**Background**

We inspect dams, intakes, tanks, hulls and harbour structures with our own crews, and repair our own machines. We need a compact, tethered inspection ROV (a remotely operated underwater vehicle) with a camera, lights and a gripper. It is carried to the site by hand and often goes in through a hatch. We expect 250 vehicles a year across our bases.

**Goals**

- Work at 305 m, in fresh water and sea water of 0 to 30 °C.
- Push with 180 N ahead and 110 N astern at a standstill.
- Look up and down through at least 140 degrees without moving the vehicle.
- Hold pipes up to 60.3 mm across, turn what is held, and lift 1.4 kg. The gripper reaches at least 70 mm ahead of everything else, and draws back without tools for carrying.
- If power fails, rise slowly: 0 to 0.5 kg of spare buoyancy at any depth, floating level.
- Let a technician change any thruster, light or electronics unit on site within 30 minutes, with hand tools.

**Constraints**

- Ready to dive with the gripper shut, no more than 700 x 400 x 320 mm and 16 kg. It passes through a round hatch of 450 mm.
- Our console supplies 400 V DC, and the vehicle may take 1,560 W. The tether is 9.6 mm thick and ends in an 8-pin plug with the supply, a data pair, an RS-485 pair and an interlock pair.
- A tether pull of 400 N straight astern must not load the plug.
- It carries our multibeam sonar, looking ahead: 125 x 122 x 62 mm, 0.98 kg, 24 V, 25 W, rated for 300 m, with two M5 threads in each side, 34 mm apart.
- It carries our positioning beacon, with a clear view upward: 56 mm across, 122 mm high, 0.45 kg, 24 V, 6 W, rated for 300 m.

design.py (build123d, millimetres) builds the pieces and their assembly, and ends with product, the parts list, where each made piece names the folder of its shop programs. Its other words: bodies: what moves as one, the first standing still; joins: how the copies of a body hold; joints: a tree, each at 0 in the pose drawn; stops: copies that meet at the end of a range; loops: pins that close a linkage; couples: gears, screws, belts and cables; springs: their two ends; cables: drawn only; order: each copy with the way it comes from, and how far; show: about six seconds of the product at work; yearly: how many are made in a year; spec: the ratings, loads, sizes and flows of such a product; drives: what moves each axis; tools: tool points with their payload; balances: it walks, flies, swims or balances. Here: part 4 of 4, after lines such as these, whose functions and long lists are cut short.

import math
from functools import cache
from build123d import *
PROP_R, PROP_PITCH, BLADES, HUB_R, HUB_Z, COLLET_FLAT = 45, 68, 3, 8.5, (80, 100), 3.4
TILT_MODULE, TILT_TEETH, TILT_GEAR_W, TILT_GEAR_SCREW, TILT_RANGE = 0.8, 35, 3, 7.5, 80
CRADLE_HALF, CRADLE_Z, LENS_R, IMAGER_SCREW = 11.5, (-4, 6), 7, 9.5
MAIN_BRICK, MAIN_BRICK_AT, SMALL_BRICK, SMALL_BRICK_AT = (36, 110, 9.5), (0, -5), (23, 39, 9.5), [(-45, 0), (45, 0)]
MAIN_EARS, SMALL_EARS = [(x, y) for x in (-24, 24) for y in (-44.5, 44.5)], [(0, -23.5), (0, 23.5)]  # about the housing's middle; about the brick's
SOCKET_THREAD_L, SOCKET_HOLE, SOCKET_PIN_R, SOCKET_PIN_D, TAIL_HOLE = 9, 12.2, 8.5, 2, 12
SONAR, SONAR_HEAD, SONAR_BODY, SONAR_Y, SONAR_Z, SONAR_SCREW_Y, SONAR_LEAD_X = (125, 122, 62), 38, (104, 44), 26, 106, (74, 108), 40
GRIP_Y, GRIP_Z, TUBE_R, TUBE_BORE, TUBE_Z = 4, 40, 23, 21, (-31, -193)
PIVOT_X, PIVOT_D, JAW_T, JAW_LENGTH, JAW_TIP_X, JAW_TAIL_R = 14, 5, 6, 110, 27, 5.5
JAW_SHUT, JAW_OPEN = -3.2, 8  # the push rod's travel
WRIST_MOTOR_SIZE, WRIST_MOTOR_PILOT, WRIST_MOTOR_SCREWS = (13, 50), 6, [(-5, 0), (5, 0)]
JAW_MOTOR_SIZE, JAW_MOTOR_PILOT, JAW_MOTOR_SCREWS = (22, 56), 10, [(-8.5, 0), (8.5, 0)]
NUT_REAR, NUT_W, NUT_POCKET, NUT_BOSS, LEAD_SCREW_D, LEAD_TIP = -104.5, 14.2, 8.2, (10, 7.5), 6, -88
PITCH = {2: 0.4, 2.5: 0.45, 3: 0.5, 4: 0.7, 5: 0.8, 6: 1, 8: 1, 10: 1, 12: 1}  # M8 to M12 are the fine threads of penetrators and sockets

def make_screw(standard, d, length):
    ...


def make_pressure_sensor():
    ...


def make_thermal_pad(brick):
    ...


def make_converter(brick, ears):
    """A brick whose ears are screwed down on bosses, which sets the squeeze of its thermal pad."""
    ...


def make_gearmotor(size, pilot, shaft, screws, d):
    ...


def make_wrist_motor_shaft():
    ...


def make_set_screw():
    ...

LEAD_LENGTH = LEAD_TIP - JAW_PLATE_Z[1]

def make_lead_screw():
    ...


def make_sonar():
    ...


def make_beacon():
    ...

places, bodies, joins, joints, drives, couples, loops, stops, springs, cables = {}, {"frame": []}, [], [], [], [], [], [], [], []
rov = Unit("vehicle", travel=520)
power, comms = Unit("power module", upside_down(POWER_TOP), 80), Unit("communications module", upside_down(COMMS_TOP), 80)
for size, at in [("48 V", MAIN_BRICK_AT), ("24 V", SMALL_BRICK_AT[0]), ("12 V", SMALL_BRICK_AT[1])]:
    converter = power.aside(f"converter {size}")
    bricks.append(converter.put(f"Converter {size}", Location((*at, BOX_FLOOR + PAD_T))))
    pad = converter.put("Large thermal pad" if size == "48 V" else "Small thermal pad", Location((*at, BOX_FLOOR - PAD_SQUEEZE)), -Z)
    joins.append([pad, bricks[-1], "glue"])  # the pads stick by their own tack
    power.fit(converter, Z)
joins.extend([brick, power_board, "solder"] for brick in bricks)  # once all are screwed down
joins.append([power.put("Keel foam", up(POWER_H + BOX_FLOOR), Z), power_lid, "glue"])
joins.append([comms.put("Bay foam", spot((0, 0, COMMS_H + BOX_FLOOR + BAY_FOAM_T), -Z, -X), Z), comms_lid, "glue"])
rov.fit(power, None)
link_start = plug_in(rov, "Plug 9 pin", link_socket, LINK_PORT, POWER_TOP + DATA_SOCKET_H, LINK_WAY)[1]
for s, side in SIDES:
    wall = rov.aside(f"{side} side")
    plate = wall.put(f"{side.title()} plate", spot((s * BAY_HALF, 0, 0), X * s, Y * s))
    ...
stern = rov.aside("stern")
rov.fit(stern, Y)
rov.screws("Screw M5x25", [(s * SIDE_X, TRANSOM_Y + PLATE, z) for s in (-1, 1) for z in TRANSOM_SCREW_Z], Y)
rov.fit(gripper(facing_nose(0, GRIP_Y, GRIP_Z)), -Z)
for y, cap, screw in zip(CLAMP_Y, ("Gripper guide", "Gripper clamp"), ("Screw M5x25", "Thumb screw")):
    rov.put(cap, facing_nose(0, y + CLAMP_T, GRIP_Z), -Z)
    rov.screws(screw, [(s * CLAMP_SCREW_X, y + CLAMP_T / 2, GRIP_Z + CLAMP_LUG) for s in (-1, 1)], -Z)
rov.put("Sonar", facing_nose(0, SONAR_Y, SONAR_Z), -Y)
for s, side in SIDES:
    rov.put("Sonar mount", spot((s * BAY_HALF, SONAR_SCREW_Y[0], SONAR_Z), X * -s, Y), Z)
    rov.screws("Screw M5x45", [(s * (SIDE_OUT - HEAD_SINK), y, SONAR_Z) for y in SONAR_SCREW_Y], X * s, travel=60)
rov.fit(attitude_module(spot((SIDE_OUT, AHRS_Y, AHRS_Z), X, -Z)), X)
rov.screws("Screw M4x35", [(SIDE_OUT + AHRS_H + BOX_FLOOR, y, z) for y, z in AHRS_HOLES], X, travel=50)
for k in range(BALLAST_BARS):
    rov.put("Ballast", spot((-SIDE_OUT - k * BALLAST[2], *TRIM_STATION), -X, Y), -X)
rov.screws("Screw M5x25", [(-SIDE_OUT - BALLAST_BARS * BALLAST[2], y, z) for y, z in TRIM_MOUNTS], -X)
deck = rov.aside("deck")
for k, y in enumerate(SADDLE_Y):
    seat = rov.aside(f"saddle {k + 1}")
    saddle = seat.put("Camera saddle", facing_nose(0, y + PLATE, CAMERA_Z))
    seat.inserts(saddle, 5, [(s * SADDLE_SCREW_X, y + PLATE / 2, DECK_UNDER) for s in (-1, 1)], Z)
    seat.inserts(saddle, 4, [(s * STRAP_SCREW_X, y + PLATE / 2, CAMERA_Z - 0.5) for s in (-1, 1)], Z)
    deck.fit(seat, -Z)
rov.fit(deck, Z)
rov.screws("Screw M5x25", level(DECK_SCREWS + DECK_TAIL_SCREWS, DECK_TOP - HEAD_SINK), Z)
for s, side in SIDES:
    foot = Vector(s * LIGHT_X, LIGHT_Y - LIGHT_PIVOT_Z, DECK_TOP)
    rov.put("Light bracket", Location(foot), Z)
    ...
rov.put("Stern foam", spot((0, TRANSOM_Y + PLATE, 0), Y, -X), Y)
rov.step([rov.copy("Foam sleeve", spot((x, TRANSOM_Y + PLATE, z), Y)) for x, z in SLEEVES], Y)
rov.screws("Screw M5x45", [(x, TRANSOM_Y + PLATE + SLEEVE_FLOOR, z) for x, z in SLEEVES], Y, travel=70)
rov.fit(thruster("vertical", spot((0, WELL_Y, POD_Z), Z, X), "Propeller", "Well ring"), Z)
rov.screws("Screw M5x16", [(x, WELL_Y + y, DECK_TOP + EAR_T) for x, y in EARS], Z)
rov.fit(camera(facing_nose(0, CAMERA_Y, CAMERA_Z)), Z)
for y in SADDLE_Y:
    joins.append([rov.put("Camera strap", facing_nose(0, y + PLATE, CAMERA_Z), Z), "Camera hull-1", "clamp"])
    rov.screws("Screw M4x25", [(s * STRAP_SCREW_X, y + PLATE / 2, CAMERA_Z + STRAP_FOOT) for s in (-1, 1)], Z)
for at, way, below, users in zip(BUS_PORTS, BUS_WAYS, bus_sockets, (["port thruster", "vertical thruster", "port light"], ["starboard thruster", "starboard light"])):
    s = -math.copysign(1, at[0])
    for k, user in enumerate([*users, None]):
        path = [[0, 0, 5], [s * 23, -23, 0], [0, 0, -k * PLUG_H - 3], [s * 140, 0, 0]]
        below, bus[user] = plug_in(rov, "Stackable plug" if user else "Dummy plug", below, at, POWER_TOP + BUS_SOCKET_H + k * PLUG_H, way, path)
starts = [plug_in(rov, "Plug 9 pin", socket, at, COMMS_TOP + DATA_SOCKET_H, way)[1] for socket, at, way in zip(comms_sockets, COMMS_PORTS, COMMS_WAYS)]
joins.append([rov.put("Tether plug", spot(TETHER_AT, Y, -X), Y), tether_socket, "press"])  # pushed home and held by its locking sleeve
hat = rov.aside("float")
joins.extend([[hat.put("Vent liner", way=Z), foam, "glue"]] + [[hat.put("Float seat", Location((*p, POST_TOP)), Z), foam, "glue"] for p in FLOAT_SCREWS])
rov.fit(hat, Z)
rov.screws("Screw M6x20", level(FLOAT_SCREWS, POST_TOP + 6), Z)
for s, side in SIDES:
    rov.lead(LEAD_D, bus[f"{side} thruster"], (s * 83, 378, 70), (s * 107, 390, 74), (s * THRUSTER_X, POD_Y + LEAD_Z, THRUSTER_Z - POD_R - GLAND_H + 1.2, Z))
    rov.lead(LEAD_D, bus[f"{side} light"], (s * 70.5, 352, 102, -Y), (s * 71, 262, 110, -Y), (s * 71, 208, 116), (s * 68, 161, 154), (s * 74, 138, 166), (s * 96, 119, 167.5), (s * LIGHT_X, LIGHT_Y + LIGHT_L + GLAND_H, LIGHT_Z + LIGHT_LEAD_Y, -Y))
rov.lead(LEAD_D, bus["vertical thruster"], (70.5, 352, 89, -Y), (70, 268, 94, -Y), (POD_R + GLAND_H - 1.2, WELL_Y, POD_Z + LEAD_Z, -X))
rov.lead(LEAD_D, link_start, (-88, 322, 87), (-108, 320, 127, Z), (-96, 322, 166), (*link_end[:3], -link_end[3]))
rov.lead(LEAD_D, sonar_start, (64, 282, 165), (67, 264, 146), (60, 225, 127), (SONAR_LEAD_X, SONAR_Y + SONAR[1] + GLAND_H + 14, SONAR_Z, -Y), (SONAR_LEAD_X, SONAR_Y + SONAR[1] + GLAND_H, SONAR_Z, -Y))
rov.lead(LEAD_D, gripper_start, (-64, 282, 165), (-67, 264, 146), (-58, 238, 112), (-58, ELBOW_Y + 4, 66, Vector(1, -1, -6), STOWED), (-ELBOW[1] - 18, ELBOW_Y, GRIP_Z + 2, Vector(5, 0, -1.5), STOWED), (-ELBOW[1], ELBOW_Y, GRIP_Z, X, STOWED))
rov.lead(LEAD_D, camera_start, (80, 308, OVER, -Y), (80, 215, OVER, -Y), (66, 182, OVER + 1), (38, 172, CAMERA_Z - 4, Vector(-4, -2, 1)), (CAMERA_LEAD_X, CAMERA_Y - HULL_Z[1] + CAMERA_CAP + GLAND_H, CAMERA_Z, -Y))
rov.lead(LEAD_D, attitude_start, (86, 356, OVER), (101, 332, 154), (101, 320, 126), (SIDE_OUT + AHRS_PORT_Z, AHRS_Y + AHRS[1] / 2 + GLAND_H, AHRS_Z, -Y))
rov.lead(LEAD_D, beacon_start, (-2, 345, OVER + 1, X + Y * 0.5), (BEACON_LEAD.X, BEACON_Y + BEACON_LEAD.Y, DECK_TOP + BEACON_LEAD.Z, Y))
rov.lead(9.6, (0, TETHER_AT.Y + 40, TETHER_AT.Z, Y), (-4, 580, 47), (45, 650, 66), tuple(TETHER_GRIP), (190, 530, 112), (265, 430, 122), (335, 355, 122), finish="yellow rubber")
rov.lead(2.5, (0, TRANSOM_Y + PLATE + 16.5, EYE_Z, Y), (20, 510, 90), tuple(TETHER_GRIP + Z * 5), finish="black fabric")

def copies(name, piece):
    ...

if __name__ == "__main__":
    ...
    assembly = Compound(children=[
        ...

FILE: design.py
        *copies("Converter 48 V", make_converter(MAIN_BRICK, [(x - MAIN_BRICK_AT[0], y - MAIN_BRICK_AT[1]) for x, y in MAIN_EARS])),  # Converter 48 V
        *copies("Converter 24 V", make_converter(SMALL_BRICK, SMALL_EARS)),  # Converter 24 V
        *copies("Converter 12 V", make_converter(SMALL_BRICK, SMALL_EARS)),  # Converter 12 V
        *copies("Large thermal pad", make_thermal_pad(MAIN_BRICK)),  # Large thermal pad
        *copies("Small thermal pad", make_thermal_pad(SMALL_BRICK)),  # Small thermal pad
        *copies("Pressure sensor", make_pressure_sensor()),  # Pressure sensor
        *copies("Wrist motor", make_gearmotor(WRIST_MOTOR_SIZE, WRIST_MOTOR_PILOT, 3, WRIST_MOTOR_SCREWS, 2)),  # Wrist motor
        *copies("Wrist motor output", make_wrist_motor_shaft()),  # Wrist motor output
        *copies("Jaw motor", make_gearmotor(JAW_MOTOR_SIZE, JAW_MOTOR_PILOT, 4, JAW_MOTOR_SCREWS, 2.5)),  # Jaw motor
        *copies("Jaw motor output", make_lead_screw()),  # Jaw motor output
        *copies("Sonar", make_sonar()),  # Sonar
        *copies("Beacon", make_beacon()),  # Beacon
        *copies("Set screw", make_set_screw()),  # Set screw
        *copies("Tapping screw", make_screw("TAPPING", 2.2, 6.5)),  # Tapping screw
        *copies("Screw M2x5", make_screw("ISO7045", 2, 5)),  # Screw M2x5
        *copies("Screw M2x6", make_screw("ISO7045", 2, 6)),  # Screw M2x6
        *copies("Screw M2x8", make_screw("ISO7045", 2, 8)),  # Screw M2x8
        *copies("Screw M2x10", make_screw("ISO4762", 2, 10)),  # Screw M2x10
        *copies("Screw M2.5x25", make_screw("ISO4762", 2.5, 25)),  # Screw M2.5x25
        *copies("Screw M3x70", make_screw("ISO4762", 3, 70)),  # Screw M3x70
        *copies("Screw M4x25", make_screw("ISO4762", 4, 25)),  # Screw M4x25
        *copies("Screw M4x30", make_screw("ISO4762", 4, 30)),  # Screw M4x30
        *copies("Screw M4x35", make_screw("ISO4762", 4, 35)),  # Screw M4x35
        *copies("Screw M2.5x6", make_screw("ISO7380", 2.5, 6)),  # Screw M2.5x6
        *copies("Screw M2.5x8", make_screw("ISO7380", 2.5, 8)),  # Screw M2.5x8
        *copies("Screw M2.5x12", make_screw("ISO7380", 2.5, 12)),  # Screw M2.5x12
        *copies("Screw M3x5", make_screw("ISO7380", 3, 5)),  # Screw M3x5
        *copies("Screw M3x6", make_screw("ISO7380", 3, 6)),  # Screw M3x6
        *copies("Screw M3x8", make_screw("ISO7380", 3, 8)),  # Screw M3x8
        *copies("Screw M3x12", make_screw("ISO7380", 3, 12)),  # Screw M3x12
        *copies("Screw M4x6", make_screw("ISO7380", 4, 6)),  # Screw M4x6
        *copies("Screw M4x8", make_screw("ISO7380", 4, 8)),  # Screw M4x8
        *copies("Screw M5x12", make_screw("ISO7380", 5, 12)),  # Screw M5x12
        *copies("Screw M5x16", make_screw("ISO7380", 5, 16)),  # Screw M5x16
        *copies("Screw M5x20", make_screw("ISO7380", 5, 20)),  # Screw M5x20
        *copies("Screw M5x25", make_screw("ISO7380", 5, 25)),  # Screw M5x25
        *copies("Screw M5x35", make_screw("ISO7380", 5, 35)),  # Screw M5x35
        *copies("Screw M5x45", make_screw("ISO7380", 5, 45)),  # Screw M5x45
        *copies("Screw M6x20", make_screw("ISO7380", 6, 20)),  # Screw M6x20
        *copies("Screw M6x25", make_screw("ISO7380", 6, 25)),  # Screw M6x25
    ])


def made(folder, material, finish, **more):
    return {"folder": folder, "material": material, "finish": finish, **more}


def bought(name, material, finish, **more):
    return {"bought": name, "material": material, "finish": finish, **more}


def thread(male, d, start, end):
    return {"male": male, "d": d, "pitch": PITCH[d], "from": list(start), "to": list(end)}


def motor_threads(d, points):
    return [thread(False, d, (*p, 0), (*p, -5)) for p in points]


def stainless(name, **more):
    return bought(name, STAINLESS, "stainless steel", **more)


def rubber(name, **more):
    return bought(name, "rubber NBR", "black rubber", **more)


ALUMINIUM, STAINLESS, ACETAL, NYLON, POLYPROPYLENE = "aluminium 6061-T6", "stainless steel 316", "acetal (POM)", "PA6-GF30", "PP-GF30"
ANODISED, BLACK, BOARD = "black anodised", "black plastic", "green"
SERVO, WRIST_MOTOR, JAW_MOTOR = "micro servo 5 V 0.22 N m with position feedback", "DC gear motor 13 mm 24 V 3 W, 275:1, with encoder", "DC gear motor 22 mm 24 V 12 W, 64:1, with encoder, M6 threaded shaft and 1.2 kN thrust bearing"
MOTOR, COLLET = "frameless brushless motor 40 x 34 48 V 450 W, oil cooled", "quick-release propeller collet clamp, 6 mm shaft, M6"
ANGULAR_BEARING, BALL_THRUST = "angular contact ball bearing 7902, 15 x 28 x 7, 2.2 kN axial", "thrust ball bearing F6-12M, 6 x 12 x 4.5, 2.2 kN static"
SOCKET_THREAD = [thread(True, 12, (0, 0, 0), (0, 0, -SOCKET_THREAD_L))]

product = {
    "name": "Compact inspection ROV",
    "yearly": 250,
    "pieces": {
        "Float": made("float", "foam", "#ffd000 plastic"),
        "Vent liner": made("vent_liner", "ASA", BLACK),
        "Float seat": made("float_seat", "PA6", BLACK),
        "Float post": made("float_post", ACETAL, BLACK),
        "Stern foam": made("stern_foam", "foam", BLACK),
        "Foam sleeve": made("foam_sleeve", ACETAL, BLACK),
        "Bay foam": made("bay_foam", "foam", BLACK),
        "Keel foam": made("keel_foam", "foam", BLACK),
        "Deck": made("deck", "HDPE", BLACK),
        "Port plate": made("port_plate", "HDPE", BLACK),
        "Starboard plate": made("starboard_plate", "HDPE", BLACK),
        "Transom": made("transom", "HDPE", BLACK),
        "Skid": made("skid", "HDPE", BLACK),
        "Pod strap": made("pod_strap", ACETAL, BLACK),
        "Ballast": made("ballast", STAINLESS, "stainless steel"),
        "Camera saddle": made("camera_saddle", "HDPE", BLACK),
        "Camera strap": made("camera_strap", ACETAL, BLACK),
        "Gripper beam": made("gripper_beam", "HDPE", BLACK),
        "Gripper clamp": made("gripper_clamp", ACETAL, BLACK),
        "Gripper guide": made("gripper_guide", ACETAL, BLACK),
        "Sonar mount": made("sonar_mount", ACETAL, BLACK),
        "Thruster housing": made("thruster_housing", ALUMINIUM, ANODISED),
        "Thruster nose": made("thruster_nose", ALUMINIUM, ANODISED),
        "Compensator piston": made("compensator_piston", ACETAL, BLACK),
        "Compensator spring": made("compensator_spring", "stainless steel 304", "stainless steel"),
        "Thruster tail": made("thruster_tail", ALUMINIUM, ANODISED),
        "Thruster shaft": made("thruster_shaft", STAINLESS, "stainless steel"),
        "Strut ring": made("strut_ring", POLYPROPYLENE, BLACK),
        "Well ring": made("well_ring", POLYPROPYLENE, BLACK),
        "Nozzle": made("nozzle", POLYPROPYLENE, BLACK),
        "Propeller": made("propeller", NYLON, BLACK),
        "Left propeller": made("left_propeller", NYLON, BLACK),
        "Thruster board": made("thruster_board", "FR4", BOARD),
        "Camera hull": made("camera_hull", ALUMINIUM, ANODISED),
        "Dome ring": made("dome_ring", ALUMINIUM, ANODISED),
        "Dome cushion": made("dome_cushion", "rubber EPDM", "black rubber"),
        "Camera cap": made("camera_cap", ALUMINIUM, ANODISED),
        "Camera chassis": made("camera_chassis", "ASA", BLACK),
        "Camera cradle": made("camera_cradle", ACETAL, BLACK),
        "Tilt gear": made("tilt_gear", ACETAL, BLACK),
        "Camera board": made("camera_board", "FR4", BOARD),
        "Light body": made("light_body", ALUMINIUM, ANODISED),
        "Light bezel": made("light_bezel", ALUMINIUM, ANODISED),
        "Window cushion": made("window_cushion", "rubber EPDM", "black rubber"),
        "Light lid": made("light_lid", ALUMINIUM, ANODISED),
        "Light bracket": made("light_bracket", "aluminium 5052-H32", ANODISED),
        "LED board": made("led_board", "FR4", "white"),
        "Light board": made("light_board", "FR4", BOARD),
        "Power housing": made("power_housing", ALUMINIUM, ANODISED),
        "Comms housing": made("comms_housing", ALUMINIUM, ANODISED),
        "Module lid": made("module_lid", ALUMINIUM, ANODISED),
        "Attitude housing": made("attitude_housing", ALUMINIUM, ANODISED),
        "Attitude lid": made("attitude_lid", ALUMINIUM, ANODISED),
        "Power board": made("power_board", "FR4", BOARD),
        "Comms board": made("comms_board", "FR4", BOARD),
        "Attitude board": made("attitude_board", "FR4", BOARD),
        "Gripper tube": made("gripper_tube", ALUMINIUM, ANODISED),
        "Wrist housing": made("wrist_housing", ALUMINIUM, ANODISED),
        "Back-up ring": made("back_up_ring", "phosphor bronze", "bronze"),
        "Gripper cap": made("gripper_cap", ALUMINIUM, ANODISED),
        "Wrist head": made("wrist_head", ALUMINIUM, ANODISED),
        "Push rod": made("push_rod", STAINLESS, "stainless steel"),
        "Jaw": made("jaw", ALUMINIUM, ANODISED),
        "Jaw pin": made("jaw_pin", STAINLESS, "stainless steel"),
        "Wrist wheel": made("wrist_wheel", "phosphor bronze", "bronze"),
        "Wrist pinion": made("wrist_pinion", "stainless steel 303", "stainless steel"),
        "Wrist motor cup": made("wrist_motor_cup", ALUMINIUM, "aluminium"),
        "Jaw motor plate": made("jaw_motor_plate", ALUMINIUM, "aluminium"),
        "Guide pillar": made("guide_pillar", STAINLESS, "stainless steel"),
        "Lead nut": made("lead_nut", "phosphor bronze", "bronze"),
        "Swivel plate": made("swivel_plate", STAINLESS, "stainless steel"),
        "Gripper board": made("gripper_board", "FR4", BOARD),
        "Stator": bought(MOTOR, "copper", "copper", grams=175),
        "Rotor": bought(MOTOR, "steel", "nickel", grams=90),
        "Bearing 688 inner": {"bought": "BEARING 688"},
        "Bearing 688 outer": {"bought": "BEARING 688"},
        "Bearing 698 inner": {"bought": "BEARING 698"},
        "Bearing 698 outer": {"bought": "BEARING 698"},
        "Bearing 6802 inner": {"bought": "BEARING 6802"},
        "Bearing 6802 outer": {"bought": "BEARING 6802"},
        "Bearing 7902 inner": bought(ANGULAR_BEARING, "steel", "steel", grams=5),
        "Bearing 7902 outer": bought(ANGULAR_BEARING, "steel", "steel", grams=11),
        "Bearing F6-12M inner": bought(BALL_THRUST, "steel", "steel"),
        "Bearing F6-12M outer": bought(BALL_THRUST, "steel", "steel"),
        "Wave spring": stainless("nested wave spring 17-7 PH, 3 turns of 2 x 0.16, 4 waves, that clings in a 19 mm bore, 2 free, 70 N at 1.2", flexible=True),
        "Shaft seal": rubber("spring-loaded pressure shaft seal 8 x 16 x 5 NBR, 5 bar"),
        "Wrist seal": rubber("high-pressure shaft seal 17 x 32 x 5 NBR, 35 bar"),
        "Pod seal": rubber("ORING 37x2"),
        "Piston seal": rubber("ORING 20.5x2"),
        "Camera seal": rubber("ORING 58x2"),
        "Dome seal": rubber("ORING 61.5x1.5"),
        "Tube seal": rubber("ORING 39x2"),
        "Rod seal": rubber("ORING 5.7x1.5"),
        "Window seal": rubber("O-ring NBR 70, 47 x 1.5, laid in a rectangular groove"),
        "Light lid seal": rubber("O-ring NBR 70, 44 x 1.5, laid in a rectangular groove"),
        "Module seal": rubber("O-ring NBR 70, 164 x 2, laid in a rectangular groove"),
        "Attitude seal": rubber("O-ring NBR 70, 115 x 2, laid in a rectangular groove"),
        "Stem clip": stainless("DIN6799 5"),
        "Pin clip": stainless("DIN6799 4"),
        "Circlip": stainless("circlip DIN 471 15 x 1", flexible=True),
        "Collet": stainless(COLLET, threads=[thread(True, 6, (0, 0, HUB_Z[1] - 1.5), (0, 0, HUB_Z[1] + 8))]),
        "Collet jaws": stainless(COLLET, flexible=True),
        "Lock nut": stainless("ISO7040 M6"),
        "Penetrator": stainless("potted cable penetrator M8 x 1 with face seal", threads=[thread(True, 8, (0, 0, 0), (0, 0, -5))]),
        "Elbow penetrator": stainless("potted banjo cable penetrator M8 x 1 with face seal", grams=9, threads=[thread(True, 8, (0, 0, 0), (0, 0, -5))]),
        "Socket 5 pin": stainless("wet-mate bulkhead socket, 5 pins, 48 V 30 A, M12 x 1 with face seal, locating pin and tails", grams=18, threads=SOCKET_THREAD),
        "Socket 8 pin": stainless("wet-mate bulkhead socket, 8 pins, 600 V 10 A, M12 x 1 with face seal", grams=24, threads=SOCKET_THREAD),
        "Socket 9 pin": stainless("wet-mate bulkhead socket, 9 pins, 24 V 5 A, M12 x 1 with face seal, locating pin and tails", grams=20, threads=SOCKET_THREAD),
        "Back nut": stainless("back nut M12 x 1, 15 across flats", threads=[thread(False, 12, (0, 0, 0), (0, 0, 3))]),
        "Stackable plug": bought("wet-mate stackable plug, 5 pins, 48 V 30 A", "PVC", BLACK, grams=14),
        "Dummy plug": bought("wet-mate dummy plug, 5 pins", "PVC", BLACK, grams=4),
        "Plug 9 pin": bought("wet-mate right-angle plug, 9 pins, 24 V 5 A", "PVC", BLACK, grams=14),
        "Tether plug": bought("wet-mate tether plug with locking sleeve, 8 pins, 600 V 10 A", "PVC", BLACK, grams=35),
        "Eye bolt": stainless("eye bolt M6 x 20", threads=[thread(True, 6, (0, 0, 0), (0, 0, -20))]),
        "Thumb screw": stainless("knurled thumb screw DIN 464 M5 x 25", threads=[thread(True, 5, (0, 0, 0), (0, 0, -25))]),
        "Dome": bought("optical glass dome port 64 mm, flanged", "glass", "clear"),
        "Light window": bought("toughened glass pane 67 x 24 x 5, edges ground", "glass", "clear"),
        "Imager": bought("camera module 1080p 13 MP 3.3 V with wide lens", "ABS", BLACK, grams=12),
        "Servo": bought(SERVO, "ABS", BLACK, grams=12),
        "Servo output": bought(SERVO, "brass", "brass", grams=1, threads=[thread(False, 3, (0, 0, CRADLE_HALF + TILT_GEAR_W - 0.1), (0, 0, 7))]),
        "Tilt pin": stainless("ISO2338 3x12"),
        "Frame dowel": stainless("ISO2338 4x16"),
        "Insert M4": stainless("INSERT M4x8"),
        "Insert M5": stainless("INSERT M5x10"),
        "Filler washer": {"bought": "NYLON M3"},
        "Sealing washer": {"bought": "NYLON M4"},
        "Washer M3": stainless("ISO7089 M3"),
        "Washer M4": stainless("ISO7089 M4"),
        "Ring tag": bought("toothed ring tag M3, tinned", "copper", "nickel"),
        "Reflector": bought("spot reflector for six LEDs, 60 degrees", "PC", "chrome", grams=1),
        "Converter 48 V": bought("isolated DC-DC converter brick 400 V (200 to 420 V) to 48 V 1500 W", "aluminium", BLACK, grams=140),
        "Converter 24 V": bought("DC-DC converter module 48 V to 24 V 300 W", "aluminium", BLACK, grams=26),
        "Converter 12 V": bought("DC-DC converter module 48 V to 12 V 120 W", "aluminium", BLACK, grams=26),
        "Large thermal pad": bought("thermal pad 110 x 36, 6 W/mK", "silicone", "grey rubber"),
        "Small thermal pad": bought("thermal pad 39 x 23, 6 W/mK", "silicone", "grey rubber"),
        "Pressure sensor": stainless("pressure sensor 100 bar 3.3 V, M10 x 1 with face seal", grams=15, threads=[thread(True, 10, (0, 0, 0), (0, 0, -10))]),
        "Wrist motor": bought(WRIST_MOTOR, "steel", "steel", grams=38, threads=motor_threads(2, WRIST_MOTOR_SCREWS)),
        "Wrist motor output": bought(WRIST_MOTOR, "steel", "steel"),
        "Jaw motor": bought(JAW_MOTOR, "steel", "steel", grams=115, threads=motor_threads(2.5, JAW_MOTOR_SCREWS)),
        "Jaw motor output": bought(JAW_MOTOR, "steel", "steel", grams=6, threads=[thread(True, LEAD_SCREW_D, (0, 0, 1.7), (0, 0, LEAD_LENGTH))]),
        "Sonar": bought("multibeam imaging sonar 24 V 25 W, 300 m", "aluminium", BLACK, grams=980, threads=[thread(False, 5, (s * SONAR_BODY[0] / 2, 0, SONAR_Y - y), (s * (SONAR_BODY[0] / 2 - 13), 0, SONAR_Y - y)) for s in (-1, 1) for y in SONAR_SCREW_Y]),
        "Beacon": bought("acoustic positioning beacon 24 V 6 W, 300 m", "ABS", BLACK, grams=450),
        "Set screw": stainless("ISO4026 M2x2"),
        "Tapping screw": stainless("TAPPING 2.2x6.5"),
        "Screw M2x5": stainless("ISO7045 M2x5"),
        "Screw M2x6": stainless("ISO7045 M2x6"),
        "Screw M2x8": stainless("ISO7045 M2x8"),
        "Screw M2x10": stainless("ISO4762 M2x10"),
        "Screw M2.5x25": stainless("ISO4762 M2.5x25"),
        "Screw M3x70": stainless("ISO4762 M3x70"),
        "Screw M4x25": stainless("ISO4762 M4x25"),
        "Screw M4x30": stainless("ISO4762 M4x30"),
        "Screw M4x35": stainless("ISO4762 M4x35"),
        "Screw M2.5x6": stainless("ISO7380 M2.5x6"),
        "Screw M2.5x8": stainless("ISO7380 M2.5x8"),
        "Screw M2.5x12": stainless("ISO7380 M2.5x12"),
        "Screw M3x5": stainless("ISO7380 M3x5"),
        "Screw M3x6": stainless("ISO7380 M3x6"),
        "Screw M3x8": stainless("ISO7380 M3x8"),
        "Screw M3x12": stainless("ISO7380 M3x12"),
        "Screw M4x6": stainless("ISO7380 M4x6"),
        "Screw M4x8": stainless("ISO7380 M4x8"),
        "Screw M5x12": stainless("ISO7380 M5x12"),
        "Screw M5x16": stainless("ISO7380 M5x16"),
        "Screw M5x20": stainless("ISO7380 M5x20"),
        "Screw M5x25": stainless("ISO7380 M5x25"),
        "Screw M5x35": stainless("ISO7380 M5x35"),
        "Screw M5x45": stainless("ISO7380 M5x45"),
        "Screw M6x20": bought("ISO7380 M6x20", STAINLESS, "blackened steel"),
        "Screw M6x25": stainless("ISO7380 M6x25"),
    },
    "bodies": bodies,
    "joins": joins,
    "joints": joints,
    "stops": stops,
    "loops": loops,
    "couples": couples,
    "springs": springs,
    "drives": drives,
    "tools": [{"on": "Wrist head-1", "at": [0, GRIP_Y - JAW_LENGTH / 2, GRIP_Z], "payload_kg": 1.4}],
    "balances": True,
    "cables": cables,
    "order": rov.steps,
    "show": [
        {"move": {"port propeller": 1080, "starboard propeller": -1080, "vertical propeller": -720, "camera tilt": -40, "grip": JAW_OPEN}, "seconds": 1.5, "steady": True},
        {"light": True, "seconds": 0.3},
        {"move": {"port propeller": 1800, "starboard propeller": -1800, "vertical propeller": -1440, "camera tilt": 60, "wrist": 90}, "seconds": 1.4},
        {"move": {"vertical propeller": -1800, "camera tilt": 30, "grip": JAW_SHUT}, "seconds": 1.4},
        {"move": {"port propeller": 720, "starboard propeller": -720, "vertical propeller": -720, "camera tilt": 0, "wrist": 180}, "seconds": 1.6},
    ],
    "spec": {
        "grams": 12300,
        "size": [347, None, None],
        "volts": 400,
        "watts": 1560,
        "ip": 68,
        "loads": [{"on": "Eye bolt-1", "newtons": 400, "way": [0, 1, 0]}],
    },
}
